**Kick-off: pneumatic hand rehabilitation glove, adult right hand**

Our customer sells air-driven home therapy sets through online medical shops. People recovering from a stroke use them to have stiff fingers closed and opened passively. Similar sets are one click away and the customer reopens our price every year, so the glove must leave the factory for no more than 11 dollars. Plan on 20,000 a year of this hand and size.

**The pump unit exists and won't change.**
- It has one outlet: 1 bar in normal work, 1.3 bar at most and -0.7 bar suction.
- The outlet is an 8 mm socket with a spring latch 2.5 mm inside its mouth.
- The unit stands up to 1 m from the wrist.

**What the glove must do**
- Fit a hand 195 mm long with a wrist about 70 mm wide. A carer must be able to put it on a hand that won't open by itself.
- Bend each finger through at least 140° in total and the thumb through 90°, counted from straight. Bring every digit 10° past straight.
- Move a stiff digit both ways. Take its resistance as 0.2 kg hung at the fingertip.
- Complete a stroke in 5 s.
- Let a therapist rest any single digit by hand, without tools, while the others work.
- Let go of the hand in one action, without power.

**Limits**
- No more than 220 g on the arm, without the pump unit.
- Nothing higher than 40 mm above the highest point of the back of the hand, so that a sleeve passes over it.
- Two half-hour sessions a day for a year, indoors, on sweaty skin.
- Whatever touches the skin must pass ISO 10993-10.

Processes and suppliers are open. Please come back with a layout, the forces behind it and an honest list of what still needs testing.

---

## What a stiff finger asks for

The worst digit is a long finger held straight. Its tip load acts 98 mm from the first knuckle: 0.2 kg × 9.81 × 0.098 m = 0.19 N m. The digit's own weight brings that to about 0.20 N m. The thumb's lever is 90 mm and the little finger's 79 mm, so both ask for less.

A 180° curl lengthens the back of a finger by about π × 9.5 mm = 30 mm. Whatever lies there must grow by that much.

Two half-hour sessions a day at 10 s a cycle make 360 cycles a day, or about 130,000 a year.

## Pushing and pulling with one air line

| Choice | Option | Verdict |
|---|---|---|
| Actuator | Flat bladder on each digit | Collapses under suction and can't pull. A spring giving 0.20 N m to open the hand would cancel nearly all the closing torque |
| | **Corrugated bellows on the back** | Pushes under pressure, pulls under suction |
| Link between the bellows' holders | Hinged plastic strip | Keeps its length, so it drags along a finger that gains 30 mm |
| | **Stretch cloth** | Gives, then locks |
| Resting a digit | Electric valves | Five at 15 g, in place of 12 g of hand valves, take a 170 g glove to 233 g |
| | **Five bought venting stopcocks** | Light, no wiring |
| Place of the stopcocks | On top of the manifold | Handles end about 45 mm above the hand |
| | **In line, between manifold and digits** | About 33 mm with the handles across |

Air lengthens the bellows. The cloth under it gives only what the finger needs, so the digit curls.

## Sizing the bellows

The crest is 21 mm across and the neck 12 mm, which gives a mean inside radius of 7.85 mm and an area of 194 mm². The centre line stands 12.5 mm above the cloth, and that height is the lever.

- **Closing, 1 bar:** 19.4 N less 1.8 N for the folds' spring, × 12.5 mm = 0.22 N m. A 19 mm crest would give 0.19 N m and fail.
- **Closing, 1.3 bar:** 0.29 N m.
- **Opening, -0.7 bar:** 13.6 N × 12.5 mm = 0.17 N m.

Four folds make a group. Groups stand 19 mm apart on the fingers and 17 mm on the thumb. Five groups share a long finger's 180°, 36° each. The outer side of a group must then reach 9 + 6 + 0.63 × 23 = 29.5 mm. One group of the little finger bends by 48° and needs at least 9 + 6 + 0.84 × 23 = 34 mm. Unfolded, a group's eight flanks and their rounds hold 41 mm.

For opening past straight, the three gaps between crests leave 1.8 mm in each group. The little finger's 17° over four groups uses 1.7 mm.

The folds are 0.4 mm thick and the necks 0.5 mm. I estimate 16% strain in the folds, and 23% on the outer side of a fist at peak pressure; the strain in the 48° group has still to be worked out. That calls for a soft polyethylene elastomer, Shore 85 A, which has no yield point.

## Cloth that stretches, then holds

The back is 2 mm neoprene, faced on both sides with warp-knit nylon and cut with the warp along the digits. It must stretch 6 mm at each bending group, about 30%, and then lock and carry the bellows' 25 N. The cloth is the hinge and the wearer's knuckles guide it, so there are no bearings.

The cuff is one wrap that opens under the palm, so the palm is laid in rather than pushed through. A carer still has to lead each finger through its loop into its pocket. The cuff's flap hooks onto its other end. A palm strap comes up through the thumb's web and hooks on behind the index.

## Clips that stand on cloth

Thirty-two clips hold the bellows at their necks, three more guide the long fingers' root tubes, and five tip clips hold the shut ends. At peak pressure, the bellows lifts the clip between the little finger's 48° and 40° groups with 25 N × (sin 24° + sin 20°) = 19 N.

All 40 seats are sewn on like buttons, so under the clips only cloth and thread touch the skin. The end seats also resist tipping by 25 N × 12.5 mm = 0.31 N m:

- **Root seat:** the front eyes lie 11 mm from the tipping edge, so the thread takes 28 N.
- **Tip seat:** the lever is 19.4 mm, so it takes 16 N.

These two seats are nylon. At the root, a rigid nipple is fused into the bellows and a fork in the seat takes its thrust.

## Air from one plug to five digits

The supply hose is 1.2 m long and ends in an 8 mm plug with an O-ring and a latch groove. It feeds a distributor with a 4.6 mm gallery. The tubes have a 4 mm bore and are stretched over 4.8 mm spigots with 5.2 mm barbs.

The narrowest bore on the way to a digit is 2.6 mm. The bellows hold about 0.08 l straight and 0.14 l curled, so a stroke from -0.7 to 1 bar takes roughly 0.3 l of free air, tubes included. In 5 s that is 60 cm³/s, or 11 m/s through 5.3 mm².

A plain stopcock would trap the air of a digit that is shut off while charged, and the finger could stay clenched with the hose unplugged. These stopcocks vent: the quarter turn that cuts off the pump also joins the digit to a 1.5 mm hole in the barrel. A curled digit holds 0.028 l, so at 1.3 bar it has 0.036 l of free air to lose. Through 1.8 mm² that takes about 0.4 s, even at only 50 m/s. Between about 40° and 60° of the turn both ways are shut and the air is still trapped, so the handle must go right to its stop.

The manifold is carried by its tubes behind the cuff. The thumb's tube leaves it at the rear and turns back in a free loop. There are no cables.

## Making 20,000 a year

| Pieces | Material | Process and what it asks |
|---|---|---|
| Back, cuff, loops, straps | Faced neoprene | Die-cut flat |
| Pockets, thumb back | Faced neoprene | Shaped over lasts |
| Hook patches | Hook tape | Die-cut |
| Bellows, 3 lengths | LDPE family: ethylene-octene elastomer, Shore 85 A | Blow moulded in one piece; parison programmed for folds and necks, root bore sized by the blow pin |
| Root nipples | HDPE | Injection moulded |
| Root and tip seats | PA6 | Injection moulded; windows from below form the ledges |
| Clip seats, clip caps, tip caps | PP | Injection moulded; slides only for the tip cap |
| Distributor, bungs, manifold shell | ABS | Injection moulded; side cores for the distributor's bores |
| Hose plug | Acetal | Injection moulded |

Bought: venting stopcocks rated -1 to 3 bar, silicone tube 8 × 4, TPU tube 7 × 4, thread, two 2.2 × 9.5 screws and the O-ring. A stopcock of our own would need a sealing fit and leak testing, which the price doesn't allow.

## Sewing first, air last

1. Sew back, thumb back and cuff together, then sew on the seats while the cloth still lies open.
2. Add loops, pockets, patches and straps.
3. Fuse a nipple into each bellows, push on its root tube, lay the bellows in its seats and snap the caps on.
4. Build the manifold, stopcocks and stiff tubes on the bench, then push the soft root tubes onto the stopcocks.

For service, a tip cap comes off when its legs are pushed in through the side windows. Clip caps have no such release, so changing a bellows is a workshop job.

## Verdicts

| Target | Result |
|---|---|
| Pump outlet, 1 m reach | Met: 8 mm plug with its latch groove 2.5 mm in, 1.2 m hose |
| Hand size, putting on | To be tested on hands |
| Bend 140° / thumb 90° | Met in geometry: little finger 160°, long fingers 180°, thumb 106°, but the thumb only when trained alone. At the very end some tips meet the flap or strap |
| 10° past straight | Met in geometry: 15° at the index, the least. On the higher centre line that opening needs, the little finger's crests meet at 15° too: 1.8 mm / 27 mm in each of four groups |
| 0.2 kg, closing | Not shown when straight at 1 bar: with the cloth locked it is 0.22 against 0.20 N m, too close for an estimated fold spring and digit weight, which have to be measured. The higher centre line would give 17.6 N × 16.5 mm = 0.29 N m. Missed in a fist, where I estimate 0.12 N m is left at 1 bar and 0.23 at 1.3 bar; to be tested. Question to the customer: may stiff hands be closed at 1.3 bar? The test of a year's use must then run at that pressure |
| 0.2 kg, opening | Missed on a straight long finger: 0.17 N m, about 0.17 kg. The thumb is just short too. A 23.8 mm crest would cure it but leave 0.6 mm over the cloth. The centre line must rise to 16.5 mm instead: 13.6 N × 16.5 mm = 0.22 N m, with a third more pull on the end seats' thread |
| 5 s stroke | To be tested with the pump |
| Rest any digit | Met: one stopcock each |
| Release in one action | Missed if a handle is left between 40° and 60°, where it traps the air: the handles must be sprung to their stops, which the model doesn't have yet. Otherwise met by unlatching the plug: it vents the open digits, and a digit that is shut off has already emptied through its stopcock's vent, in about 0.4 s. With plain stopcocks a digit shut off while charged would have to be opened too. The price of the venting kind has to be found |
| 220 g | To be weighed. With the first 0.13 m of hose I estimate 170 g, and the summed pieces come nearer 190 g. The other 1.07 m of hose weighs about 33 g (26 mm² of TPU), so at 190 g the limit holds only if the pump's end carries part of it |
| 40 mm height | Met with the fingers straight: about 33 mm. Missed with the middle finger bent fully back, when its tip clip rises to about 41 mm. Question to the customer: is it enough to stay below 40 mm at the 10° asked for? On a straight finger the clip stands 25 mm high. The higher centre line adds 4 mm, which makes 45 mm fully back, but 25 + 4 + 16 × 10/17 = 38 mm at 10° |
| One year's use | To be tested: fold strain is the risk, and in a fist the higher centre line stretches a group's outer side to 9 + 6 + 0.63 × 27 = 32 mm, and the little finger's 48° group to at least 38 of its 41 mm. Cloth and thread must be tested wet with sweat |
| ISO 10993-10 | To be tested on cloth and thread, and on the tubes and manifold shell that can touch the forearm |
| 11 dollars | Not costed: before release, the stopcocks' price and the time to sew on 40 seats have to be found and summed with the rest. Served by bought stopcocks, one bellows for three fingers, one clip seat for 30 places and one clip cap for 35 |

Three more weak spots:
- The neoprene's locking stretch needs a pull test.
- The parison needs trials, above all at the thumb's crests.
- With all digits open the thumb comes to rest on the index, so it gets its full range only when trained alone. Venting stopcocks let stiff fingers curl into its way, so a carer must then hold them straight. Question to the customer: is that enough? If not, the thumb's seats must be moved so that it passes the index.

## A stiff finger may not open

The model that follows has neither the higher centre line nor the sprung handles yet. That holds up its release, because without the first a stiff finger may not open, and without the second it may stay clenched with the hose unplugged. The customer's answer on the height comes first. Then the taller seats and caps, the thumb's bow, the run of the root tubes, the added weight and the strain in the folds have to be worked out.

design.py (build123d, millimetres) builds the pieces and their assembly, and ends with product, the parts list, where each made piece names the folder of its shop programs. Its other words: bodies: what moves as one, the first standing still; joins: how the copies of a body hold; joints: a tree, each at 0 in the pose drawn; stops: copies that meet at the end of a range; followers: pushed along until they touch; cables: drawn only; order: each copy with the way it comes from, and how far; show: about six seconds of the product at work; stands: false if it is held, hung or bolted down; mounted: what a wall, door or bench holds; limbs: a latch, tab or flap that bends as part of its piece; yearly: how many are made in a year; spec: the ratings, loads, sizes and flows of such a product; drives: what moves each axis; tools: tool points with their payload. Part 1 of 2:

FILE: design.py
"""Pneumatic hand rehabilitation glove, right hand, in the shape that it has when worn.

X runs along the middle finger toward the elbow, Y toward the little finger, Z out of the back of the hand.
Air lengthens the bellows on the back of a digit, while the cloth under it gives only what the finger needs, so the digit curls.
"""
import cmath
import math
from itertools import groupby

from build123d import *


# ---------------------------------------------------------------- cloth
# Neoprene, faced on both sides with nylon warp knit and cut with the warp along the digits. It stretches by about 30%, which is what
# the back of a finger gains in a fist; there the knit locks, and takes the bellows' 25 N. Nothing but thread goes through it to the skin
CLOTH = 2
CLOTH_GIVE = 6  # for each fold group that bends
TAPE = 1  # hook tape
THREAD_D, STITCH, ZIGZAG_W, ZIGS = 0.4, 1.6, 2.2, 6
BINDING_W, BINDING_D = 6, 2.6  # the cuff's bound edges: how far in the zigzag runs, and the roll of the edge

# A flat pattern has corners (x, y) or (x, y, radius). Each of its bends: x, y where it starts, heading across it, angle (down), inside radius
BACK = Pos(0, 0, 65)  # top of the cloth over the middle finger
BACK_BENDS = [[(0, -13.5, -88.5, 12, 6)], [(0, 13.2, 88.5, 6, 6), (0, 39, 80, 12, 6)]]  # the arch of the hand, between the fingers
ON_PANEL = {"index": (8, -28.5, 2.8), "middle": (-2.5, 0, 0.5), "ring": (-1, 28, -3), "little": (14, 48.5, -16.5)}  # x, y under the first fold group; spread
FINGER_END = {"index": (-38, 0.5), "middle": (-42, 1), "ring": (-38, -1), "little": (-42, 2)}  # from the last fold group
TIP_HALF, TIP_R = 16, 15  # half of that end's width, and its radius
WAIST_AT, WAIST_HALF, WAIST_R = 55, 14.5, 150  # behind that end
WEBS = [(-63, -15.9, 2), (-64, 15.2, 1.8), (-38, 47, 2.5)]  # the round ends of the slits between the fingers: x, y, radius
THUMB_NOTCH = [(-30, -42.5, 40), (-48, -46, 40)]  # the index's edge gives way to the strap
SEAM = [(-16, 72), (-6, -41)]  # between the blue back and the cuff

THUMB_ROOT = Pos(23, -49, 34) * Rot(0, 0, 16) * Rot(68, 0, 0)  # on the cloth under its first fold group
THUMB_BOW, BOW_H = 4, 20  # the stretched thumb bows outward: degrees at each fold group, about a line this far above the cloth
SEAT_SINK = 0.6  # the thumb's second seat is drawn this far into the cuff, so that its neighbours bear too
THUMB_TIP, THUMB_RISE = (-35, -6), 11  # the point of its stall, from the last fold group; the side seam climbs to it at this angle
THUMB_NOSE = [(1.5, 2.8, 2.6), (5, 6, 4.6)]  # rows of a stall: distance from its point, half width, height over the seam
THUMB_HALVES = (11.5, 19, 18, 15)  # half widths under the tip seat's two ends and the two clips behind it
THUMB_BELLY = (4, 9, 14.5, 18, 17.8, 17.5)  # the pocket's heights at those six rows
THUMB_MOUTH = 9  # the pocket ends this far short of the cuff
THUMB_FULL = 2.6  # how full the back's section is; 2 is an ellipse
FINGER_POCKET = [(2, 7.2, 5), (7, 12.6, 11), (16, 15.2, 16), (28, 15, 18), (42, 14.5, 18.5)]
LOOP_AT, LOOP_W, LOOP_R, LOOP_LEG = 32, 11, 12, 5

# The cuff is one wrap. From the back it runs round the thumb's side and ends under the palm; its other end, the flap, comes round
# the little finger's side and hooks onto it. It passes from face to face of the hand; a face's Z points outward
OVER_INDEX = BACK * Pos(0, -13.7) * Rot(0, 0, 6.5) * Rot(12.5, 0, 0)
PALM = Pos(0, 0, 7) * Rot(0, -5, 0) * Rot(180, 0, 0)  # the outside of the flap
THENAR = PALM * Pos(0, 24) * Rot(0, 0, -18) * Rot(-8, 0, 0)
HEEL_OF_HAND = PALM * Pos(0, -30) * Rot(0, 0, 18) * Rot(16, 0, 0)
HAND_EDGE = Pos(0, 73, 40) * Rot(0, 0, -23) * Rot(-98, 0, 0)
ARCH_R, SHOULDER_R, THENAR_R, PALM_R, HEEL_R = 12, 17, 14, 40, 21  # inside radii between them
CUFF_THUMB_END = [(-12, -63), (-6.5, -80, 25), (-7, -97, 8), (21, -113, 40), (36, -122, 40), (55, -141, 10), (101, -91, 10), (74, -50, 50), (66, -12, 100)]  # the outline, from the seam round to the wrist
CUFF_FLAP_END = [(55, 45, 50), (64, 76, 40), (128, 119, 24), (102, 166, 27), (56, 163, 50), (0, 114, 120)]  # and on from there round the flap to the seam
CUFF_SEAM = 17  # from the wrist's edge to the plain seam round it
FLAP_PATCH, FLAP_PATCH_AT = (36, 18), (26, 1)

# The strap is sewn on at the heel of the hand, crosses the palm, comes up through the thumb's web and hooks on behind the index
STRAP_AT = (3, -46)  # its hook patch, on the cuff's pattern
STRAP_WEB, STRAP_RADII = Pos(-35, -40, 44) * Rot(0, -100, 0), (18, 11, 8)
STRAP = [(39, 14, 6), (2, 6.5, 100), (-20, 5.5, 60), (-42, 0, 60), (-132, 1, 50), (-160, 10, 30), (-194, -10, 5), (-178, -26, 10), (-148, -11, 40), (-90, -21, 100), (-46, -10, 40), (-20, -18, 50), (27, -11.5, 20)]
STRAP_PATCH, STRAP_PATCH_AT = (30, 12), (-0.5, -3, 8)  # length, width; x, y, heading
STRAP_TACK, STRAP_TACK_AT = (20, 11), (-160, -3, 18)
# A tab branches off it toward the wrist, and hooks onto the flap
TAB_PLACE = PALM * Pos(20, -1, CLOTH + TAPE) * Rot(0, 0, 25) * Rot(0, 1.5, 0)  # over its patch
TAB_ROOT, TAB_END, TAB_W, TAB_CORNER, TAB_PATCH = -48, 33, 24, 6, (20, 14)
# The pull tab, by which the glove is drawn on
SIDE_STRAP_PLACE = HAND_EDGE * Pos(22, 0, CLOTH) * Rot(0, 0, -90)
SIDE_STRAP_ROOT, SIDE_STRAP_L, SIDE_STRAP_W, SIDE_STRAP_CORNER = -8, 25, 38, 9
SIDE_STRAP_BENDS, SIDE_STRAP_TACK = [[(4, 0, 0, -15, 20)]], (28, 10)

# ---------------------------------------------------------------- bellows
# An elastomer has no yield point: the folds work at up to 16% strain, and at 23% on the outer side of a fist at peak pressure.
BELLOWS_GRADE = "polyethylene elastomer (ethylene-octene block copolymer), Shore 85 A, 30 MPa"
AXIS_H = 12.5  # centre line above the cloth
FINGER_PITCH, THUMB_PITCH = 19, 17
# Pitch, fold groups, root clips
DIGITS = {"index": (FINGER_PITCH, 7, 2), "middle": (FINGER_PITCH, 7, 2), "ring": (FINGER_PITCH, 7, 2), "little": (FINGER_PITCH, 6, 1), "thumb": (THUMB_PITCH, 5, 1)}
FINGERS = list(ON_PANEL)
CREST_R, NECK_R = 10.5, 6  # the valleys go down to the neck: a group unfolds to 41 mm, and its outer side needs 30 in a fist
FOLDS, FOLD_PITCH, CREST_ROUND, VALLEY_ROUND, NECK_ROUND = 4, 2.1, 0.75, 0.25, 0.5
GROUP = 9  # length of a fold group with its end cones
WALL, NECK_WALL = 0.4, 0.5  # the parison's wall is programmed to give these
SOCKET_R = NECK_R - NECK_WALL  # the blow pin sizes the open neck to this bore, for the nipple's pilot
FOLD_RATE = 0.3  # N for each mm that a fold group opens
TIP_AT = 11  # from the last fold group to the tip seat
THROAT_R, BEAD_R, BEAD_ROUND = 4.2, 6.1, 1.2  # the short bead by which the shut end is held behind the tip cap's rear wall
FLANGE_L, PILOT_L, COLLAR_R, NIPPLE_L = 1, 4, 4.2, 7  # the rigid nipple in the root

# ---------------------------------------------------------------- clips
CLIP_L, CLIP_W, CLIP_WALL = 8, 18, 1.2
CLIP_AT = (GROUP + CLIP_L) / 2  # from a fold group to the clip behind it
SEAT_H, SADDLE_W, SADDLE_H = 5.5, 9.6, 8.5
CAP_H, SHOULDER_H, TIP_CAP_H = 21.5, 16.5, 23
TONGUE_L, TONGUE_T, TONGUE_Y = 5, 1.1, 7.3  # the cap's snap legs
BARB, LEDGE_Z = 0.7, 3.5
PLAY = 0.1
WELL_L, WELL_W, FLOOR = TONGUE_L + 2 * PLAY, 8.4, 1.5  # between a seat's saddles
EYE_D, EYE_PITCH = 1.6, 4.4
LATCH_PLAY = 0.15  # between barb and ledge
WEB_L = 1.2
HEEL_L, HEEL_W, EYE_EDGE = 5, 12, 2
FORK_H, FORK_R = 15, 2.5  # the root seat's fork takes the nipple's thrust
TIP_REAR, TIP_BROW, TIP_NOSE, TIP_BLEND = 5.4, -3, -11, 0.8
RECESS_H, RECESS_L = 10, 5.6
ROOT_CLIP_2 = 18  # from the first fold group to a long finger's second root clip
ROOT_END = CLIP_AT + WEB_L / 2 + PLAY  # where the bellows meets the nipple's flange
DRAFT = 1
LEAD_IN = 0.3

# ---------------------------------------------------------------- stopcocks
# Bought as they are sold, assembled, greased and leak-tested; the seat that seals and holds the setting is drawn plain
STOPCOCK = "venting stopcock, quarter turn, barbs for 4 mm hose, PC body, HDPE plug, -1 to 3 bar"
BARREL_D, BARREL_H, RIM_D, RIM_H = 11, 14, 12, 1.6
PLUG_D, PLUG_WALL, PLUG_FOOT = 8, 1, 1.6
PORT_D, PORT_BARB, BARB_L, PORT_BORE, PORT_END = 4.8, 5.2, 3, 2.6, 13  # hose barb for tube of 4 mm bore
PORT_NOSE, NOSE_L = 3.8, 0.5  # its chamfer starts inside that bore
VENT_BORE = 1.5  # opens a digit to the room when it is shut off
HUB_D, WING_SPAN, WING_Z, WING_H = 11.5, 31, 10, 5
WING_ROOT, WING_TIP = 6, 4.4  # widths at the middle and at the tips
STOP_R, STOP_H, LUG_W = 4.6, 2.7, 3  # two lugs turn between two stops
# Each stopcock: place, heading of its ports, lean of its plug, turn of its handle from open
COCKS = {"index": ((62.5, -14, 75.5), 29, -6, 0), "middle": ((58.5, 8, 76), 23, -4, 0), "ring": ((55.5, 29.5, 75.5), 17, -24, 0),
         "little": ((62.5, 50, 74), 22, -30, 0), "thumb": ((72.5, -49.5, 38), 3, 5, 90)}

# ---------------------------------------------------------------- manifold and tubes
SHELL_L, SHELL_W, SHELL_H, SHELL_WALL = 74, 38, 8, 1.2  # each half
SHELL_EDGE = 2.5
PORT_PITCH, REAR_PITCH = 20, 10
GALLERY_D, GALLERY_BORE, GALLERY_L, COMB_END = 8, 4.6, 67, 12
BUNG_D, BUNG_L, BUNG_HEAD = 6.4, 1.5, 1.2
SCREW_D, SCREW_L, SCREW_HEAD, SCREW_HEAD_H = 2.2, 9.5, 4.2, 1.8
SCREWS = [(9.5, -17), (9.5, 17)]
BOSS_D, SCREW_SEAT = 5, 3.6  # the heads bear this far under the parting
TUBE_D, TUBE_BORE, ROOT_TUBE_D, SWELL = 7, 4, 8, 1.2
MANIFOLD = Pos(102, 30, 76) * Rot(0, 0, 2)
THUMB_LOOP = [(110, -52, 40), (144, -43, 47), (170, -20, 57), (171, 13, 66), (147, 29, 73.5)]
HOSE_RUN = [(136, 44, 76), (157, 69, 76), (183, 91, 76)]
HOSE_END = Pos(214, 103, 76) * Rot(0, 0, 17)  # the hose is 1.2 m long and drawn short
STEM_D, STEM_L, GRIP_D, GRIP_L, HOSE_BARB = 8, 12, 11, 12, 9  # the plug for the pump unit's 8 mm socket
LATCH_AT, LATCH_W, LATCH_D = 2.5, 1.5, 6.4  # the groove that the socket's latch drops into
ORING_BORE, ORING_CORD = 5.5, 1.5  # squeezed 17% in the socket

# ---------------------------------------------------------------- motion
# Each digit's extension, and the flexion of the wearer's knuckle under each fold group; the groups without one lie over a bone
LONG_FINGER = (0, 0, 72, 0, 72, 0, 36)
CURL = {"index": (15, LONG_FINGER), "middle": (17, LONG_FINGER), "ring": (16, LONG_FINGER), "little": (17, (0, 0, 72, 0, 48, 40)), "thumb": (4, (30, 0, 60, 0, 36))}
GRASP, FIST = 0.7, 0.85  # the shares of the flexion that make a grasp and a fist
WORKING_BAR, PEAK_BAR, STROKE_S = 1, 1.3, 5
HANDLE_NM = 0.6  # finger and thumb that force a stopcock against its stops


# ---------------------------------------------------------------- flat patterns that are wrapped round the hand
def allowance(bend):
    return math.radians(abs(bend[3])) * (bend[4] + CLOTH / 2)


def line_of(bend):
    return Pos(bend[0], bend[1]) * Rot(0, 0, bend[2])


def fold(bend, share=1):
    """Where the cloth that lies beyond a bend, or beyond that share of it, comes to."""
    centre = line_of(bend) * Pos(0, 0, -CLOTH - bend[4] if bend[3] > 0 else bend[4])
    return centre * Rot(0, bend[3] * share, 0) * Pos(-allowance(bend) * share, 0) * centre.inverse()


def beyond(bend, share):
    return line_of(bend) * Pos(allowance(bend) * share + 300, 0) * Face.make_rect(600, 1200)


def span(pattern, bend, share):
    """From where to where a pattern reaches along a bend, at that share of it."""
    across = line_of(bend) * Pos(allowance(bend) * share, 0)
    box = ((across.inverse() * pattern) & Edge.make_line((0, -600), (0, 600))).bounding_box()
    return across, box.min.Y, box.max.Y


def bends_onto(place, faces):
    """The chain of bends that leads a pattern from its place over faces: (face, inside radius)."""
    chain = []
    for face, radius in faces:
        plane = Plane(place.inverse() * face)
        angle, heading = math.acos(plane.z_dir.Z), math.atan2(plane.z_dir.Y, plane.z_dir.X)
        start = plane.z_dir.dot(plane.origin) / math.sin(angle) - (radius + CLOTH) * math.tan(angle / 2)
        chain.append((start * math.cos(heading), start * math.sin(heading), math.degrees(heading), math.degrees(angle), radius))
        place = place * fold(chain[-1])
    return chain


def draped(chains, x, y):
    """Where a point of a pattern comes to."""
    place = Location()
    for chain in chains:
        for bend in chain:
            share = (line_of(bend).inverse() * Pos(x, y)).position.X / allowance(bend)
            if share <= 0:
                break
            place = place * fold(bend, min(share, 1))
    return place * Pos(x, y)


def laid_flat(corners):
    with BuildSketch() as pattern:
        Polygon(*[corner[:2] for corner in corners], align=None)
        for x, y, radius in (corner for corner in corners if len(corner) == 3):
            fillet(pattern.vertices().sort_by_distance((x, y, 0))[0], radius)
    return pattern.sketch.face()


def oblong(x0, x1, width, round0, round1):
    return [(x0, width / 2, round0), (x0, -width / 2, round0), (x1, -width / 2, round1), (x1, width / 2, round1)]


def wrapped(corners, chains=()):
    """A pattern (its face side at z = 0) bent along chains of bends that run outward from its middle."""
    pattern = laid_flat(corners)
    with BuildPart() as part:
        extrude(pattern.cut(*(beyond(chain[0], 0) for chain in chains)) if chains else pattern, CLOTH, dir=(0, 0, -1))
        for chain in chains:
            place, rest = Location(), pattern
            for bend, following in zip(chain, [*chain[1:], None]):
                slices = []
                for share in (k / 10 for k in range(11)):
                    across, start, end = span(rest, bend, share)
                    slices.append(place * fold(bend, share) * across * (Plane.YZ * Pos((start + end) / 2, -CLOTH / 2) * Face.make_rect(end - start, CLOTH)))
                loft(slices)
                place, rest = place * fold(bend), (rest & beyond(bend, 1)).face()
                add(place * Solid.extrude((rest.cut(beyond(following, 0)) if following else rest).face(), (0, 0, -CLOTH)))
    return part.part


FRAME = {name: BACK * draped(BACK_BENDS, x, y) * Rot(0, 0, spread) for name, (x, y, spread) in ON_PANEL.items()} | {"thumb": THUMB_ROOT}
COCK = {name: Pos(at) * Rot(0, 0, heading) * Rot(lean, 0, 0) for name, (at, heading, lean, _) in COCKS.items()}
FRONT_PORTS = {name: (k - 1.5) * PORT_PITCH for k, name in enumerate(FINGERS)}


def at_group(name, k, along=0, up=0):
    """On a digit's cloth under its fold group k, counted from the root."""
    bow = Pos(0, 0, BOW_H) * Rot(0, THUMB_BOW * (name == "thumb"), 0) * Pos(0, 0, -BOW_H)
    place = FRAME[name]
    for _ in range(k):
        place = place * bow * Pos(-DIGITS[name][0], 0)
    return (place * bow if along < 0 else place) * Pos(along, 0, up)


def last_group(name, along=0, up=0):
    return at_group(name, DIGITS[name][1] - 1, along, up)


def knuckles(name):
    """The fold groups that lie over one."""
    return [k for k, flexion in enumerate(CURL[name][1]) if flexion]


TIP_OUTLINE = [(WAIST_AT, -WAIST_HALF, WAIST_R), (0, -TIP_HALF, TIP_R), (0, TIP_HALF, TIP_R), (WAIST_AT, WAIST_HALF, WAIST_R)]


def finger_outline(name):
    """From the thumb's side round the tip."""
    (x, y, spread), (pitch, groups, _) = ON_PANEL[name], DIGITS[name]
    tip = Pos(x, y) * Rot(0, 0, spread) * Pos(pitch * (1 - groups), 0) * Pos(FINGER_END[name])
    return [(*tuple((tip * Pos(along, side)).position)[:2], radius) for along, side, radius in TIP_OUTLINE]


def back_pattern():
    corners = SEAM + THUMB_NOTCH + finger_outline(FINGERS[0])
    for (x, y, radius), name in zip(WEBS, FINGERS[1:]):
        corners += [(x, y + side * (radius + PLAY), radius) for side in (-1, 1)] + finger_outline(name)
    return corners


def make_glove_back():
    """The back of the hand and of all four fingers, in one piece."""
    return wrapped(back_pattern(), BACK_BENDS)


UNDER_FLAP = Pos(0, 0, -CLOTH - TAPE)
CUFF_BENDS = [bends_onto(BACK, [(OVER_INDEX, ARCH_R), (at_group("thumb", 1, CLIP_AT, SEAT_SINK), SHOULDER_R), (THENAR * UNDER_FLAP, THENAR_R), (PALM * UNDER_FLAP, PALM_R - CLOTH - TAPE)]),
              bends_onto(BACK, [(FRAME["ring"], ARCH_R), (FRAME["little"], ARCH_R), (HAND_EDGE, SHOULDER_R), (HEEL_OF_HAND, HEEL_R), (PALM, PALM_R), (THENAR, PALM_R)])]
ON_FLAP = Pos(0, 0, CLOTH)
STRAP_PLACE = BACK * draped(CUFF_BENDS, *STRAP_AT) * Pos(0, 0, TAPE + CLOTH)
STRAP_BENDS = [bends_onto(STRAP_PLACE, zip((STRAP_WEB, PALM * ON_FLAP, HEEL_OF_HAND * ON_FLAP), STRAP_RADII))]


def cuff_pattern():
    return SEAM + CUFF_THUMB_END + CUFF_FLAP_END


def make_cuff():
    return wrapped(cuff_pattern(), CUFF_BENDS)


def make_palm_strap():
    return wrapped(STRAP, STRAP_BENDS)


def tab_pattern():
    return oblong(TAB_ROOT, TAB_END, TAB_W, TAB_CORNER, TAB_CORNER)


def make_palm_tab():
    return wrapped(tab_pattern())


def side_strap_pattern():
    return oblong(SIDE_STRAP_ROOT, SIDE_STRAP_L, SIDE_STRAP_W, 2, SIDE_STRAP_CORNER)


def make_side_strap():
    return wrapped(side_strap_pattern(), SIDE_STRAP_BENDS)


def patch_pattern(length, width):
    return oblong(-length / 2, length / 2, width, 2, 2)


def make_patch(size):
    with BuildPart() as part:
        extrude(laid_flat(patch_pattern(*size)), TAPE)
    return part.part


def loop_pattern():
    """From one hem down, round the finger and up to the other."""
    bend = (LOOP_LEG, 0, 0, 180, LOOP_R)
    return oblong(0, 2 * LOOP_LEG + allowance(bend), LOOP_W, 0.5, 0.5), [[bend]]


def make_finger_loop():
    return wrapped(*loop_pattern())


# ---------------------------------------------------------------- stalls; the point lies at the origin, and the seam at z = 0
THUMB_STALL = last_group("thumb", *THUMB_TIP) * Rot(0, THUMB_RISE, 0)
THUMB_L = (THUMB_STALL.inverse() * at_group("thumb", 2)).position.X  # it meets the cuff under the third fold group


def stall_line(points, inset):
    """A stall's plan or profile from its point on, that far under the outside."""
    line = Edge.make_spline([Vector(0, 0), *map(Vector, points)], [Vector(0, 1), (Vector(points[-1]) - Vector(points[-2])).normalized()], scale=False)
    return [line @ (k / 200) + (line % (k / 200)).cross(Vector(0, 0, 1)) * inset for k in range(201)]


def stall_body(rows, full=2, inset=0):
    """The outside, or with an inset the last: round all about the seam's middle line, and run on past the last row."""
    rows = [*rows, tuple(2 * b - a for a, b in zip(*rows[-2:]))]
    lines = [stall_line([(row[0], row[k]) for row in rows], inset) for k in (1, 2)]

    def section(x):
        half, high = (next(a.Y + (b.Y - a.Y) * (x - a.X) / (b.X - a.X) for a, b in zip(line, line[1:]) if b.X >= x) for line in lines)
        turns = [(math.sin(k * math.pi / 12), -math.cos(k * math.pi / 12)) for k in range(24)]
        return Face(Wire(Edge.make_spline([Vector(x, 0, 0) + Vector(0, half * y, high * z) / (abs(y) ** full + abs(z) ** full) ** (1 / full) for y, z in turns],
                                          periodic=True, parameters=list(range(25)))))

    with BuildPart() as part:
        loft([section(inset + PLAY / 2 + (rows[-1][0] - 2 * CLOTH) * (k / 18) ** 2) for k in range(19)])
    return part.part


def stall(rows, length, full=2):
    with BuildPart() as part:
        add(stall_body(rows, full))
        add(stall_body(rows, full, CLOTH), mode=Mode.SUBTRACT)
        with Locations((length, 0)):
            Box(100, 100, 50, align=(Align.MAX, Align.CENTER, Align.MIN), mode=Mode.INTERSECT)
    return part.part


def thumb_rows():
    """The thumb's back runs along under its seats."""
    seats = [last_group("thumb", TIP_NOSE - TIP_AT), last_group("thumb", -GROUP / 2), last_group("thumb", CLIP_AT), at_group("thumb", 3, CLIP_AT)]
    crown = [(THUMB_STALL.inverse() * seat).position for seat in seats]
    return THUMB_NOSE + [(at.X, half, at.Z + PLAY) for at, half in zip(crown, THUMB_HALVES)]


def belly_rows():
    return [(x, half, high) for (x, half, _), high in zip(thumb_rows(), THUMB_BELLY)]


def make_thumb_back():
    return stall(thumb_rows(), THUMB_L, THUMB_FULL)


def make_thumb_pocket():
    return stall(belly_rows(), THUMB_L - THUMB_MOUTH)


def make_finger_pocket():
    return stall(FINGER_POCKET, FINGER_POCKET[-1][0])


# ---------------------------------------------------------------- bellows, each blown in one piece; the axis is X, the tip toward -X
def group_rounds(x):
    """The rounds of a fold group, from the root's side: x, r of the outside there, its radius (hollow: negative), wall."""
    first = x + (FOLDS - 1) * FOLD_PITCH / 2
    folds = [(first - k * FOLD_PITCH / 2, *((NECK_R, -VALLEY_ROUND) if k % 2 else (CREST_R, CREST_ROUND)), WALL) for k in range(2 * FOLDS - 1)]
    return [(x + GROUP / 2, NECK_R, -NECK_ROUND, NECK_WALL), *folds, (x - GROUP / 2, NECK_R, -NECK_ROUND, NECK_WALL)]


def bellows_rounds(name):
    """All fold groups, then the throat and the bead of the shut end."""
    pitch, groups, _ = DIGITS[name]
    last = pitch * (1 - groups)
    shoulder = last + CLIP_L / 2 - TIP_AT
    throat = [(x, THROAT_R, -VALLEY_ROUND, NECK_WALL) for x in (last - GROUP / 2 - NECK_ROUND, shoulder + VALLEY_ROUND)]
    return [each for k in range(groups) for each in group_rounds(-k * pitch)][:-1] + throat + [(shoulder - BEAD_ROUND - PLAY, BEAD_R, BEAD_ROUND, NECK_WALL)]


def straight_body(name, inside=False, run_on=0):
    """The outside, or the room in it: straight flanks that are tangent to the rounds. The open end may run on."""
    circles = [(Vector(x, r - radius), radius - wall * inside) for x, r, radius, wall in bellows_rounds(name)]
    normals = [90, *(math.degrees(math.atan2((a - b).Y, (a - b).X) + math.acos((rb - ra) / (a - b).length)) for (a, ra), (b, rb) in zip(circles, circles[1:])), 160]
    arcs = [[centre + Vector(radius, 0).rotate(Axis.Z, angle) for angle in (start, (start + end) / 2, end)] for (centre, radius), start, end in zip(circles, normals, normals[1:])]
    first, last = arcs[0][0], arcs[-1][2]
    with BuildPart() as part:
        with BuildSketch():
            with BuildLine():
                for arc in arcs:
                    ThreePointArc(*arc)
                for arc, following in zip(arcs, arcs[1:]):
                    Line(arc[2], following[0])
                Polyline(last, (last.X - last.Y * math.tan(math.radians(180 - normals[-1])), 0), (ROOT_END + run_on, 0), (ROOT_END + run_on, first.Y), first)
            make_face()
        revolve(axis=Axis.X)
    return part.part


def bellows_body(name, inside=False, run_on=0):
    """The thumb's is bowed in the middle valley of each fold group."""
    straight = straight_body(name, inside, run_on)
    if name in FINGERS:
        return straight
    pitch, groups, _ = DIGITS[name]
    valley = Face(Wire.make_circle(NECK_R - WALL * inside, Plane((0, 0, 0), (0, 1, 0), (1, 0, 0))))
    wedge = Solid.revolve(valley, THUMB_BOW, Axis((0, 0, BOW_H - AXIS_H), (0, 1, 0)))
    places = [at_group(name, 0, 0, AXIS_H).inverse() * at_group(name, k, 0, AXIS_H) for k in range(groups + 1)]
    bay = Solid.make_cylinder(2 * CREST_R, pitch, Plane.YZ)
    with BuildPart() as part:
        add([place * ((Pos(k * pitch, 0) * straight) & bay) for k, place in enumerate(places)] + [place * wedge for place in places[:-1]])
    return part.part


def make_bellows(name):
    with BuildPart() as part:
        add(bellows_body(name))
        add(bellows_body(name, inside=True, run_on=1), mode=Mode.SUBTRACT)
    return part.part


def barb_profile(start, end):
    """(x, r) of a spigot for tube of 4 mm bore, from its mouth."""
    return [(end, PORT_NOSE / 2), (end - NOSE_L, PORT_NOSE / 2 + NOSE_L), (end - BARB_L, PORT_BARB / 2), (end - BARB_L, PORT_D / 2), (start, PORT_D / 2)]


COLLAR_AT = CLIP_AT + CLIP_L / 2 - ROOT_END  # from the face of the nipple's flange to its collar behind the fork
NIPPLE_END = COLLAR_AT + FLANGE_L + NIPPLE_L


def nipple_hollow():
    with BuildPart() as part:
        Cone(SOCKET_R - 1.1, SOCKET_R - 1, PILOT_L, rotation=(0, -90, 0), align=(Align.CENTER, Align.CENTER, Align.MIN))
    return part.part


def make_root_nipple():
    """The pilot is fused into the bellows' socket, up to the flange at x = 0; the root seat's fork stands between flange and collar."""
    stem, lean = FORK_R - PLAY, PLAY / 2
    with BuildPart() as part:
        with BuildSketch():
            Polygon((-PILOT_L, 0), (NIPPLE_END, 0), *barb_profile(COLLAR_AT + FLANGE_L, NIPPLE_END), (COLLAR_AT + FLANGE_L - lean, COLLAR_R), (COLLAR_AT + lean, COLLAR_R), (COLLAR_AT, stem),
                    (FLANGE_L, stem), (FLANGE_L - 2 * lean, NECK_R - PLAY), (0, NECK_R - PLAY), (0, SOCKET_R), (3 * LEAD_IN - PILOT_L, SOCKET_R), (-PILOT_L, SOCKET_R - LEAD_IN), align=None)
        revolve(axis=Axis.X)
        add([nipple_hollow(), port_core(0, NIPPLE_END)], mode=Mode.SUBTRACT)
    return part.part


# ---------------------------------------------------------------- clips; the origin lies on the cloth
TONGUE_MIDDLE = TONGUE_Y - TONGUE_T / 2
LEG_ROOM = TONGUE_T / 2 + BARB + PLAY  # from the middle of a leg, for its barb and for springing over the ledge
HEEL, TOE = TIP_REAR + HEEL_L, -CLIP_L / 2 - HEEL_L
CLIP_EYES, ROOT_EYES, TIP_EYES = (0,), (0, TOE + EYE_EDGE), (HEEL - EYE_EDGE, TIP_NOSE + 2 * EYE_EDGE)


def underside(eyes):
    """Windows up to the ledges that the barbs catch, and the pairs of eyes."""
    with BuildPart() as part:
        with BuildSketch(Plane.XY.offset(LEDGE_Z)):
            with GridLocations(0, 2 * TONGUE_MIDDLE, 1, 2):
                Rectangle(WELL_L, 2 * LEG_ROOM)
        extrude(amount=-LEDGE_Z, taper=-DRAFT)
        with Locations(*[(x, 0) for x in eyes]), GridLocations(0, EYE_PITCH, 1, 2):
            Cylinder(EYE_D / 2, FLOOR, align=(Align.CENTER, Align.CENTER, Align.MIN))
    return part.part


def seat_block(half_socket):
    """What takes one cap: two saddles for the neck, and between them a socket for the legs over a well."""
    with BuildPart() as part:
        with BuildSketch():
            RectangleRounded(CLIP_L, CLIP_W, 0.8)
        extrude(amount=SEAT_H, taper=DRAFT * 0.6)
        with BuildSketch(Plane.XY.offset(SEAT_H)):
            Rectangle(CLIP_L - 0.2, SADDLE_W)
        extrude(amount=SADDLE_H - SEAT_H, taper=DRAFT * 0.6)
        with Locations((0, 0, AXIS_H)):
            Cylinder(NECK_R, CLIP_L, rotation=(0, 90, 0), mode=Mode.SUBTRACT)
        with BuildSketch(Plane.XY.offset(LEDGE_Z)):
            Rectangle(WELL_L, 2 * half_socket)
        extrude(amount=SADDLE_H, taper=-DRAFT * 0.6, mode=Mode.SUBTRACT)
        with Locations((0, 0, LEDGE_Z)):
            Box(WELL_L, WELL_W, LEDGE_Z - FLOOR, align=(Align.CENTER, Align.CENTER, Align.MAX), mode=Mode.SUBTRACT)
    return part.part


def make_clip_seat():
    """The cap's legs straddle two cheeks, which spread them on the way down and then back them against a pinch."""
    face = TONGUE_Y - TONGUE_T - PLAY
    with BuildPart() as part:
        add(seat_block(TONGUE_MIDDLE + LEG_ROOM))
        with BuildSketch(Plane.YZ):
            Polygon((WELL_W / 2, LEDGE_Z), (face, LEDGE_Z), (face, LEDGE_Z + 0.6), (face - BARB - PLAY, SEAT_H), (WELL_W / 2 + PLAY / 2, SEAT_H), align=None)
            mirror(about=Plane.YZ)
        extrude(amount=WELL_L / 2 + PLAY, both=True)
        add(underside(CLIP_EYES), mode=Mode.SUBTRACT)
    return part.part


def make_root_seat():
    """A clip seat with a fork for the nipple, and a toe: the bellows' 0.3 N m pull 28 N on its thread."""
    fork_front = ROOT_END + FLANGE_L - CLIP_AT
    with BuildPart() as part:
        add(make_clip_seat())
        with BuildSketch():
            RectangleRounded(-TOE, HEEL_W, 1, align=(Align.MAX, Align.CENTER))
        extrude(amount=FLOOR)
        with BuildSketch():
            with Locations((fork_front, 0)):
                Rectangle(CLIP_L / 2 - fork_front, SADDLE_W + 0.4, align=(Align.MIN, Align.CENTER))
        extrude(amount=FORK_H, taper=DRAFT * 0.6)
        with BuildSketch(Plane.YZ.offset(fork_front)):
            with Locations((0, AXIS_H)):
                Circle(FORK_R)
            Polygon((-FORK_R, AXIS_H), (FORK_R, AXIS_H), (FORK_R + LEAD_IN, FORK_H), (-FORK_R - LEAD_IN, FORK_H), align=None)
        extrude(amount=CLIP_L / 2, mode=Mode.SUBTRACT)
        add(underside(ROOT_EYES), mode=Mode.SUBTRACT)
    return part.part


def make_tip_seat():
    """It has a flange at each end: the bellows' 0.3 N m pull 16 N on the heel's thread."""
    with BuildPart() as part:
        add(seat_block(TONGUE_Y + PLAY / 2))
        split(bisect_by=Plane.XY.offset(SEAT_H), keep=Keep.BOTTOM)
        with BuildSketch():
            with Locations((TIP_NOSE, 0)):
                RectangleRounded(HEEL - TIP_NOSE, HEEL_W, 1, align=(Align.MIN, Align.CENTER))
                RectangleRounded(-TIP_NOSE - TONGUE_L / 2 - 0.5, CLIP_W - 2 * PLAY, 1, align=(Align.MIN, Align.CENTER))
        extrude(amount=FLOOR)
        with BuildSketch():  # the saddle under the bead, which also shuts the slot in the cap's rear wall
            with Locations((TIP_REAR, 0)):
                Rectangle(TIP_REAR - WELL_L / 2 - PLAY, 2 * THROAT_R - 0.6, align=(Align.MAX, Align.CENTER))
        extrude(amount=RECESS_H, taper=DRAFT * 0.6)
        with Locations((CLIP_L / 2, 0, AXIS_H)):
            Cylinder(BEAD_R, CLIP_L, rotation=(0, 90, 0), mode=Mode.SUBTRACT)
        add(underside(TIP_EYES), mode=Mode.SUBTRACT)
    return part.part


def arch_face(half_foot, half_width, top, foot):
    """The outline (y, z) of a cap: sides that rise to the shoulders, and a round top."""
    shoulder = SHOULDER_H - (CLIP_W / 2 - half_width) / 2
    with BuildSketch() as outline:
        with BuildLine():
            Polyline((-half_width, shoulder), (-half_foot, foot), (half_foot, foot), (half_width, shoulder))
            ThreePointArc((half_width, shoulder), (0, top), (-half_width, shoulder))
        make_face()
        fillet(outline.vertices().group_by(Axis.Y)[-1], 1)
    return outline.sketch.face()


def tongue_face(root=SEAT_H, outward=-1):
    """One snap leg (y, z), free from its root down, with a lead-in under its barb; that points inward (-1) or outward (1)."""
    half, catch = TONGUE_T / 2, LEDGE_Z - LATCH_PLAY
    corners = [(-half, root + 0.5), (-half, FLOOR), (half - LEAD_IN, FLOOR), (half + BARB, catch - 0.4), (half + BARB, catch), (half, catch), (half, root + 0.5)]
    with BuildSketch() as outline:
        Polygon(*[(TONGUE_MIDDLE + outward * y, z) for y, z in corners[::outward]], align=None)
    return outline.sketch.face()


def make_clip_cap():
    with BuildPart() as part:
        with BuildSketch(Plane.YZ):  # the band
            add(arch_face(TONGUE_Y + PLAY, CLIP_W / 2, CAP_H, SEAT_H))
            add(arch_face(TONGUE_Y - CLIP_WALL, CLIP_W / 2 - CLIP_WALL, CAP_H - CLIP_WALL, SEAT_H), mode=Mode.SUBTRACT)
        extrude(amount=CLIP_L / 2, taper=DRAFT * 0.6)
        extrude(Plane.YZ * tongue_face(), TONGUE_L / 2, dir=(1, 0, 0))
        with BuildSketch(Plane.YZ):  # the web holds the neck down, and runs down both sides as ribs against a pinch
            add(arch_face(TONGUE_Y - 0.5, CLIP_W / 2 - 0.5, CAP_H - 0.5, SEAT_H))
            with Locations((0, AXIS_H)):
                Circle(NECK_R, mode=Mode.SUBTRACT)
                Rectangle(2 * NECK_R, AXIS_H, align=(Align.CENTER, Align.MAX), mode=Mode.SUBTRACT)
        extrude(amount=WEB_L / 2)
        extrude(Plane.YZ * mirror(tongue_face(), Plane.YZ, mode=Mode.PRIVATE), TONGUE_L / 2, dir=(1, 0, 0))
        mirror(about=Plane.YZ)
    return part.part


def tip_cap_body(inset):
    """The hood, or the room in it: an arch with a sloping nose."""
    lean = TIP_CAP_H * math.tan(math.radians(DRAFT))
    with BuildPart() as part:
        half = CLIP_W / 2 - inset
        extrude(Plane.YZ * arch_face(half + lean, half, TIP_CAP_H - inset, -inset), 15, both=True)
        with BuildSketch(Plane.XZ):
            Polygon((TIP_NOSE + inset, 0), (TIP_NOSE + inset, -2), (TIP_REAR - inset + lean, -2), (TIP_REAR - inset, TIP_CAP_H), (TIP_BROW + inset, TIP_CAP_H), align=None)
        extrude(amount=CLIP_W, both=True, mode=Mode.INTERSECT)
        if not inset:
            fillet(part.faces().sort_by(Axis.X)[0].edges().filter_by(lambda e: e.center().Z > 1), TIP_BLEND)
    return part.part


def tip_leg():
    """A snap leg that hangs from a pad inside the hood's side wall."""
    inside = TONGUE_Y - TONGUE_T
    with BuildPart() as part:
        extrude(Plane.YZ * tongue_face(RECESS_H, 1), TONGUE_L / 2, both=True)
        with BuildSketch(Plane.XY.offset(RECESS_H)) as pad:
            with Locations((0, inside)):
                Rectangle(TONGUE_L, CLIP_W / 2 - inside - 0.7, align=(Align.CENTER, Align.MIN))
        extrude(pad.sketch, -RECESS_H, taper=DRAFT * 0.6, mode=Mode.INTERSECT)
        extrude(pad.sketch, TIP_CAP_H - RECESS_H, taper=-DRAFT * 0.6)
        add(tip_cap_body(CLIP_WALL / 2), mode=Mode.INTERSECT)
    return part.part


def tip_recess():
    with BuildPart() as part:
        with Locations((0, TONGUE_Y, SEAT_H)):
            Box(RECESS_L, CLIP_W, RECESS_H - SEAT_H, align=(Align.CENTER, Align.MIN, Align.MIN))
    return part.part


def make_tip_cap():
    with BuildPart() as part:
        add(tip_cap_body(0))
        add(tip_cap_body(CLIP_WALL), mode=Mode.SUBTRACT)
        with Locations((-CLIP_L / 2 - PLAY, 0, SEAT_H)):  # it stands on the seat
            Box(20, 30, 10, align=(Align.MIN, Align.CENTER, Align.MAX), mode=Mode.SUBTRACT)
        with Locations((0, 0, FLOOR)):
            Box(30, 30, 5, align=(Align.CENTER, Align.CENTER, Align.MAX), mode=Mode.SUBTRACT)
        with BuildSketch(Plane.YZ.offset(CLIP_L / 2 - 1)):  # the rear wall drops over the throat behind the bead
            with Locations((0, AXIS_H)):
                Circle(THROAT_R)
                Trapezoid(2 * THROAT_R + 0.4, AXIS_H, 90 - DRAFT * 0.9, align=(Align.CENTER, Align.MAX))
        extrude(amount=4, mode=Mode.SUBTRACT)
        with PolarLocations(0, 2):
            add(tip_leg())
            add(tip_recess(), mode=Mode.SUBTRACT)
    return part.part


# ---------------------------------------------------------------- stopcock; the plug stands along Z, the ports lie along X
def barbed(start, end):
    """A spigot along X for tube of 4 mm bore."""
    with BuildPart() as part:
        with BuildSketch():
            Polygon((start, 0), (end, 0), *barb_profile(start, end), align=None)
        revolve(axis=Axis.X)
    return part.part


def port_core(start, end):
    """The bore of such a spigot; it widens to the mouth."""
    with BuildPart() as part:
        with Locations(Pos(start, 0, 0) * Rot(0, 90, 0)):
            Cone(PORT_BORE / 2, PORT_BORE / 2 + (end - start) * 0.009, end - start, align=(Align.CENTER, Align.CENTER, Align.MIN))
    return part.part


def make_cock_barrel():
    top = BARREL_H / 2
    with BuildPart() as part:
        Cylinder(BARREL_D / 2, BARREL_H)
        with Locations((0, 0, top - RIM_H / 2), (0, 0, RIM_H / 2 - top)):
            Cylinder(RIM_D / 2, RIM_H)
        with BuildSketch(Plane.XY.offset(top)):  # stops for a quarter turn clockwise
            with PolarLocations(0, 2), Locations((LUG_W / 2, LUG_W / 2)):
                Rectangle(RIM_D, RIM_D, align=(Align.MIN, Align.MIN))
            Circle(RIM_D / 2, mode=Mode.INTERSECT)
            Circle(STOP_R, mode=Mode.SUBTRACT)
        extrude(amount=STOP_H)
        with PolarLocations(0, 2):
            add(barbed(0, PORT_END))
            add(port_core(0, PORT_END), mode=Mode.SUBTRACT)
        Cylinder(PLUG_D / 2, BARREL_H, mode=Mode.SUBTRACT)
        Cylinder(VENT_BORE / 2, BARREL_D, rotation=(-90, 0, 0), align=(Align.CENTER, Align.CENTER, Align.MIN), mode=Mode.SUBTRACT)  # the vent, toward +Y
    return part.part


def make_cock_plug():
    top, hollow = BARREL_H / 2, PLUG_D / 2 - PLUG_WALL
    with BuildPart() as part:
        with BuildSketch(Plane.XY.offset(WING_Z)) as handle:
            wing = [(WING_SPAN / 2, -WING_TIP / 2), (WING_SPAN / 2, WING_TIP / 2), (0, WING_ROOT / 2)]
            Polygon(*wing, *[(-x, -y) for x, y in wing], align=None)
            fillet(handle.vertices().filter_by(lambda v: abs(v.X) > HUB_D / 2), 1.6)
            Circle(HUB_D / 2)
            fillet(handle.vertices().filter_by(lambda v: abs(v.X) < HUB_D / 2 and abs(v.Y) > 1), 3)
        extrude(amount=WING_H, taper=DRAFT)
        fillet(part.edges().group_by(Axis.Z)[-1], 0.6)
        with BuildSketch(Plane.XZ):  # its foot is wider than the barrel's bore
            Polygon((0, -top - PLUG_FOOT), (PLUG_D / 2, -top - PLUG_FOOT), (PLUG_D / 2 + LEAD_IN, -top), (PLUG_D / 2, -top), (PLUG_D / 2, WING_Z), (0, WING_Z), align=None)
        revolve(axis=Axis.Z)
        with BuildSketch(Plane.XY.offset(top)):  # the lugs between the stops
            Rectangle(HUB_D, LUG_W)
            Circle(HUB_D / 2 - PLAY, mode=Mode.INTERSECT)
        extrude(amount=WING_Z - top)
        with Locations(*[Rot(turn, 0, 0) * Pos(0, 0, PORT_BORE / 2 + PLUG_WALL) for turn in (0, 180)]):
            Cylinder(hollow, WING_Z + WING_H, align=(Align.CENTER, Align.CENTER, Align.MIN), mode=Mode.SUBTRACT)
        Cylinder(PORT_BORE / 2, 2 * PLUG_D, rotation=(0, 90, 0), mode=Mode.SUBTRACT)
        # A side bore toward -Y: shut, it faces the digit's port, while the main bore faces the vent
        Cylinder(VENT_BORE / 2, PLUG_D, rotation=(90, 0, 0), align=(Align.CENTER, Align.CENTER, Align.MIN), mode=Mode.SUBTRACT)
    return part.part


# ---------------------------------------------------------------- manifold; the tubes lie at z = 0, the fingers toward -X
COMB_PORTS = [Pos(0, y) * Rot(0, 0, 180) for y in FRONT_PORTS.values()] + [Pos(0, side * REAR_PITCH / 2) for side in (-1, 1)]


def gallery_core():
    """One half of the gallery, from the middle to +Y."""
    with BuildPart() as part:
        Cone(GALLERY_BORE / 2, GALLERY_BORE / 2 + GALLERY_L * 0.005, GALLERY_L / 2, rotation=(-90, 0, 0), align=(Align.CENTER, Align.CENTER, Align.MIN))
    return part.part


def make_distributor():
    with BuildPart() as part:
        Cylinder(GALLERY_D / 2, GALLERY_L, rotation=(90, 0, 0))
        with Locations(*COMB_PORTS):
            add(barbed(0, COMB_END))
            add(port_core(0, COMB_END), mode=Mode.SUBTRACT)
        with PolarLocations(0, 2):
            add(gallery_core(), mode=Mode.SUBTRACT)
    return part.part


def make_bung():
    radius = GALLERY_BORE / 2 + GALLERY_L * 0.005 - 0.04
    with BuildPart() as part:
        with BuildSketch(Plane.XZ):
            Polygon((0, -BUNG_L), (radius - 0.3, -BUNG_L), (radius, 0.4 - BUNG_L), (radius, 0), (BUNG_D / 2, 0), (BUNG_D / 2, BUNG_HEAD), (0, BUNG_HEAD), align=None)
        revolve(axis=Axis.Z)
    return part.part


def shell_body(inset):
    with BuildPart() as part:
        with BuildSketch():
            SlotOverall(SHELL_L - 2 * inset, SHELL_W - 2 * inset, rotation=90)
        extrude(amount=SHELL_H - inset, taper=2 * DRAFT)
        chamfer(part.edges().group_by(Axis.Z)[-1], SHELL_EDGE - 0.6 * inset)
        fillet(part.edges().filter_by(lambda e: e.bounding_box().min.Z > 1), 1)
    return part.part


def shell_half():
    """What cover and base have alike: the wall, the cradles for the gallery, the notches for the tubes."""
    with BuildPart() as part:
        add(shell_body(0))
        add(shell_body(SHELL_WALL), mode=Mode.SUBTRACT)
        with BuildSketch():
            with Locations((0, PORT_PITCH), (0, -PORT_PITCH)):
                Rectangle(GALLERY_D + 3, 1)
        extrude(amount=SHELL_H - SHELL_WALL + 0.2, taper=-DRAFT * 0.6)
        Cylinder(GALLERY_D / 2 + PLAY / 2, 2 * PORT_PITCH + 4, rotation=(90, 0, 0), mode=Mode.SUBTRACT)
        with Locations(*[port * Pos(COMB_END + 2, 0) * Rot(0, 90, 0) for port in COMB_PORTS]):
            Cylinder((TUBE_D + SWELL) / 2, COMB_END + 6, mode=Mode.SUBTRACT)
    return part.part


def make_manifold_cover():
    with BuildPart() as part:
        add(shell_half())
        with BuildSketch(Plane.XY.offset(-1)):  # the bosses go into the base's as pilots
            with Locations(*SCREWS):
                Circle(BOSS_D / 2 - 0.3)
        extrude(amount=SHELL_H - SHELL_WALL + 1.2, taper=-DRAFT * 0.6)
        chamfer(part.edges().group_by(Axis.Z)[0], LEAD_IN)
        with Locations(*[(x, y, -1) for x, y in SCREWS]):
            Cylinder(0.4 * SCREW_D, SHELL_H - 0.2, align=(Align.CENTER, Align.CENTER, Align.MIN), mode=Mode.SUBTRACT)
    return part.part


def screw_wells():
    with BuildPart() as part:
        with Locations(*[(x, y, -SCREW_SEAT) for x, y in SCREWS]):
            Cone(SCREW_HEAD / 2 + 0.4, SCREW_HEAD / 2 + 0.3, SHELL_H - SCREW_SEAT, align=(Align.CENTER, Align.CENTER, Align.MAX))
    return part.part


def make_manifold_base():
    with BuildPart() as part:
        add(mirror(shell_half(), Plane.XY, mode=Mode.PRIVATE))
        with BuildSketch():
            with Locations(*SCREWS):
                Circle(BOSS_D / 2 + 1)
        extrude(amount=-(SHELL_H - SHELL_WALL + 0.2), taper=-DRAFT)
        with Locations(*SCREWS):
            Cylinder(BOSS_D / 2 - 0.2, 2, mode=Mode.SUBTRACT)
            Cylinder(SCREW_D / 2 + 0.15, 2 * SHELL_H, mode=Mode.SUBTRACT)
        add(screw_wells(), mode=Mode.SUBTRACT)
    return part.part


def make_screw():
    with BuildPart() as part:
        Cylinder(SCREW_HEAD / 2, SCREW_HEAD_H, align=(Align.CENTER, Align.CENTER, Align.MIN))
        fillet(part.edges().sort_by(Axis.Z)[-1], 0.8)
        with BuildSketch(Plane.XY.offset(SCREW_HEAD_H)):
            Rectangle(2.2, 0.5)
            Rectangle(0.5, 2.2)
        extrude(amount=-1, mode=Mode.SUBTRACT)
        Cylinder(SCREW_D / 2, SCREW_L, align=(Align.CENTER, Align.CENTER, Align.MAX))
    return part.part

def make_hose_plug():
    """The barb points to -X, the stem with its O-ring to +X."""
    groove, groove_r = GRIP_L + STEM_L - 5, ORING_BORE / 2
    latch, stem_r = GRIP_L + LATCH_AT, STEM_D / 2 - PLAY
    with BuildPart() as part:
        with BuildSketch():
            Polygon((0, 0), (0, GRIP_D / 2), (1.5, GRIP_D / 2), (1.5, STEM_D / 2), (GRIP_L - 1.5, STEM_D / 2), (GRIP_L - 1.5, GRIP_D / 2), (GRIP_L, GRIP_D / 2),
                    (GRIP_L, stem_r), (latch, stem_r), (latch, LATCH_D / 2), (latch + LATCH_W, LATCH_D / 2), (latch + LATCH_W, stem_r),
                    (groove, stem_r), (groove, groove_r), (groove + 2, groove_r), (groove + 2, stem_r), (GRIP_L + STEM_L - 1, stem_r), (GRIP_L + STEM_L, STEM_D / 2 - 0.7), (GRIP_L + STEM_L, 0), align=None)
            with Locations((GRIP_L / 2, 0)), GridLocations(3.5, 0, 2, 1):
                Rectangle(1.5, GRIP_D / 2, align=(Align.CENTER, Align.MIN))
        revolve(axis=Axis.X)
        add(barbed(0, HOSE_BARB), rotation=(0, 0, 180))
        add(port_core(0, GRIP_L + STEM_L), mode=Mode.SUBTRACT)
        add(port_core(0, HOSE_BARB), rotation=(0, 0, 180), mode=Mode.SUBTRACT)
    return part.part


def make_o_ring():
    with BuildPart() as part:
        Torus((ORING_BORE + ORING_CORD) / 2, ORING_CORD / 2)
    return part.part


# ---------------------------------------------------------------- tubes, as they lie
def tube(outside, ends, through=()):
    """ends: for each, the place of the tube's end, with X pointing into the tube, and how far it is stretched over its spigot."""
    with BuildPart() as part:
        mouths = []
        for place, length in ends:
            with BuildSketch(Plane(place)):
                Polygon((0, PORT_D / 2), (length, PORT_D / 2), (length + 2, TUBE_BORE / 2), (length + 2, outside / 2),
                        (length - 0.5, (outside + SWELL) / 2), (0, (outside + SWELL) / 2), align=None)
            revolve(axis=Axis(place.position, Plane(place).x_dir))
            mouths.append(Plane(place * Pos(length + 2, 0, 0)))
        run = Edge.make_spline([mouths[0].origin, *map(Vector, through), mouths[1].origin], [mouths[0].x_dir, -mouths[1].x_dir], scale=False)
        with BuildSketch(Plane(mouths[0].origin, z_dir=mouths[0].x_dir)):
            Circle(outside / 2)
            Circle(TUBE_BORE / 2, mode=Mode.SUBTRACT)
        sweep(path=run)
    return part.part


def on_cock(name, turn):
    return COCK[name] * Rot(0, 0, turn) * Pos(RIM_D / 2, 0), PORT_END - RIM_D / 2


def on_comb(k):
    return MANIFOLD * COMB_PORTS[k] * Pos(GALLERY_D / 2 + 0.5, 0), COMB_END - GALLERY_D / 2 - 0.5


def make_root_tube(name):
    return tube(ROOT_TUBE_D, [(at_group(name, 0, ROOT_END + NIPPLE_END - NIPPLE_L + PLAY, AXIS_H), NIPPLE_L), on_cock(name, 180)])


def make_branch_tube(name):
    return tube(TUBE_D, [on_comb(FINGERS.index(name)), on_cock(name, 0)])


def make_thumb_tube():
    return tube(TUBE_D, [on_cock("thumb", 0), on_comb(4)], THUMB_LOOP)


def make_supply_hose():
    return tube(TUBE_D, [on_comb(5), (HOSE_END * Rot(0, 0, 180), HOSE_BARB)], HOSE_RUN)


# ---------------------------------------------------------------- hems
def along_edge(corners, inset, swing=0, step=STITCH):
    """Points beside an edge of a flat pattern, which lies to its left; every other one swings further in."""
    edge = FilletPolyline(*[corner[:2] for corner in corners], radius=[corner[2] for corner in corners[1:-1]]).wire() if corners[2:] else Edge.make_line(*corners)
    steps = round(edge.length / step)
    return [edge @ (k / steps) + Vector(0, 0, 1).cross(edge % (k / steps)) * (inset + swing * (k % 2)) for k in range(steps + 1)]


def on_cloth(chains, points, up=THREAD_D / 2):
    return [BACK * draped(chains, at.X, at.Y) * Pos(0, 0, up) for at in points]


def hem_places():
    """Each stitch of the hem round all four fingers, with X along it."""
    line = along_edge([*back_pattern()[1:], SEAM[0]][::-1], THREAD_D + ZIGZAG_W / 2)
    return [place * Location(Plane((0, 0, 0), following - at, (0, 0, 1))) for place, at, following in zip(on_cloth(BACK_BENDS, line, 0), line, line[1:])]


def beside(name, place):
    return (FRAME[name].inverse() * place).position.Y


def group_behind(place):
    """The finger that a place lies on, and the last fold group between it and the wrist."""
    name = min(FINGERS, key=lambda finger: abs(beside(finger, place) - FINGER_END[finger][1]))
    return name, min(math.floor(-(FRAME[name].inverse() * place).position.X / FINGER_PITCH), DIGITS[name][1] - 1)


def between_ends(name, k):
    return knuckles(name)[0] <= k < knuckles(name)[-1]


def zigzag(places):
    """Thread that swings from side to side at each place; X runs along the seam, Z out of the cloth."""
    points = [(place * Pos(0, ZIGZAG_W * (k % 2 - 0.5))).position for k, place in enumerate(places)]
    section = Pos(0, -THREAD_D / 2) * Face.make_rect(THREAD_D, THREAD_D)
    with BuildPart() as part:
        add([Solid.extrude(Plane(start, (end - start).cross(Plane(place).z_dir), end - start) * section, end - start) for place, start, end in zip(places, points, points[1:])])
    return part.part


def make_hem_thread():
    return zigzag([Pos((k - ZIGS / 2) * (STITCH - PLAY / 2), 0) for k in range(ZIGS + 1)])


def make_tip_hem():
    line = [at for at in along_edge(TIP_OUTLINE[::-1], THREAD_D + ZIGZAG_W / 2) if at.X < -FINGER_END["index"][0]]
    return zigzag([Location(Plane(at, following - at, (0, 0, 1))) for at, following in zip(line, line[1:])])


def make_thumb_seam():
    """Over the stall's side seam, up one side to the point and down the other."""
    side = stall_line([row[:2] for row in thumb_rows()], 0)[::5]
    plan = Edge.make_spline([Vector(at.X, -at.Y) for at in side[:0:-1]] + side)
    steps = round(plan.length / STITCH)
    return zigzag([Location(Plane(plan @ (k / steps), plan % (k / steps), (0, 0, 1))) * Rot(-90, 0, 0) for k in range(steps + 1)])


HEMS = [(*key, list(run)) for key, run in groupby(hem_places(), group_behind)]
# A hem is one thread. Beyond the knuckles it is drawn in runs, so that it curls with the cloth
HEM_RUNS = [(name, k, place) for name, k, run in HEMS if between_ends(name, k) for start, place, end in zip(run[::ZIGS], run[ZIGS // 2::ZIGS], run[ZIGS - 2::ZIGS])
            if Plane(start).x_dir.get_angle(Plane(end).x_dir) < 20]


# ---------------------------------------------------------------- where the copies stand
def clip_place(name, k):
    """The clip behind fold group k; that of -1 is a long finger's second root clip."""
    return at_group(name, k, CLIP_AT) if k >= 0 else at_group(name, 0, ROOT_CLIP_2)


def on_strap(x, y, heading):
    return STRAP_PLACE * draped(STRAP_BENDS, x, y) * Rot(0, 0, heading)


OVER = Rot(180, 0, 0)
CLIPS = [(name, k) for name, (_, groups, roots) in DIGITS.items() for k in range(1 - roots, groups)]
SEATS = [(name, k) for name, k in CLIPS if k]

if __name__ == "__main__":
    root_seat, seat, tip_seat, cap, tip_cap = make_root_seat(), make_clip_seat(), make_tip_seat(), make_clip_cap(), make_tip_cap()
    bellows, pocket, loop, hem_thread, tip_hem = make_bellows("index"), make_finger_pocket(), make_finger_loop(), make_hem_thread(), make_tip_hem()
    nipple, barrel, plug, bung, screw = make_root_nipple(), make_cock_barrel(), make_cock_plug(), make_bung(), make_screw()
    assembly = Compound(children=[
        BACK * make_cuff(),  # Cuff-1
        BACK * make_glove_back(),  # Glove back-1
        *[last_group(name, 0, -CLOTH) * Pos(FINGER_END[name]) * OVER * pocket for name in FINGERS],  # Finger pocket
        *[last_group(name, LOOP_AT, -CLOTH) * Pos(0, FINGER_END[name][1] + LOOP_R + CLOTH) * Rot(-90, 0, 0) * Rot(0, 0, 90) * loop for name in FINGERS],  # Finger loop
        THUMB_STALL * make_thumb_back(),  # Thumb back-1
        THUMB_STALL * OVER * make_thumb_pocket(),  # Thumb pocket-1
        *[place * hem_thread for _, _, place in HEM_RUNS],  # Hem thread
        *[last_group(name) * Pos(FINGER_END[name]) * tip_hem for name in FINGERS],  # Tip hem
        THUMB_STALL * make_thumb_seam(),  # Thumb seam-1
        STRAP_PLACE * make_palm_strap(),  # Palm strap-1
        TAB_PLACE * make_palm_tab(),  # Palm tab-1
        SIDE_STRAP_PLACE * make_side_strap(),  # Side strap-1
        on_strap(*STRAP_PATCH_AT) * UNDER_FLAP * make_patch(STRAP_PATCH),  # Strap patch-1
        TAB_PLACE * UNDER_FLAP * make_patch(TAB_PATCH),  # Tab patch-1
        PALM * Pos(FLAP_PATCH_AT) * UNDER_FLAP * make_patch(FLAP_PATCH),  # Flap patch-1
        *[clip_place(name, 0) * root_seat for name in DIGITS],  # Root seat
        *[clip_place(name, k) * seat for name, k in SEATS],  # Clip seat
        *[last_group(name, -TIP_AT) * tip_seat for name in DIGITS],  # Tip seat
        *[clip_place(name, k) * cap for name, k in CLIPS],  # Clip cap
        *[last_group(name, -TIP_AT) * tip_cap for name in DIGITS],  # Tip cap
        *[at_group(name, 0, ROOT_END, AXIS_H) * nipple for name in DIGITS],  # Root nipple
        *[at_group(name, 0, 0, AXIS_H) * bellows for name in FINGERS[:3]],  # Finger bellows
        at_group("little", 0, 0, AXIS_H) * make_bellows("little"),  # Little bellows-1
        at_group("thumb", 0, 0, AXIS_H) * make_bellows("thumb"),  # Thumb bellows-1
        *[COCK[name] * barrel for name in DIGITS],  # Stopcock barrel
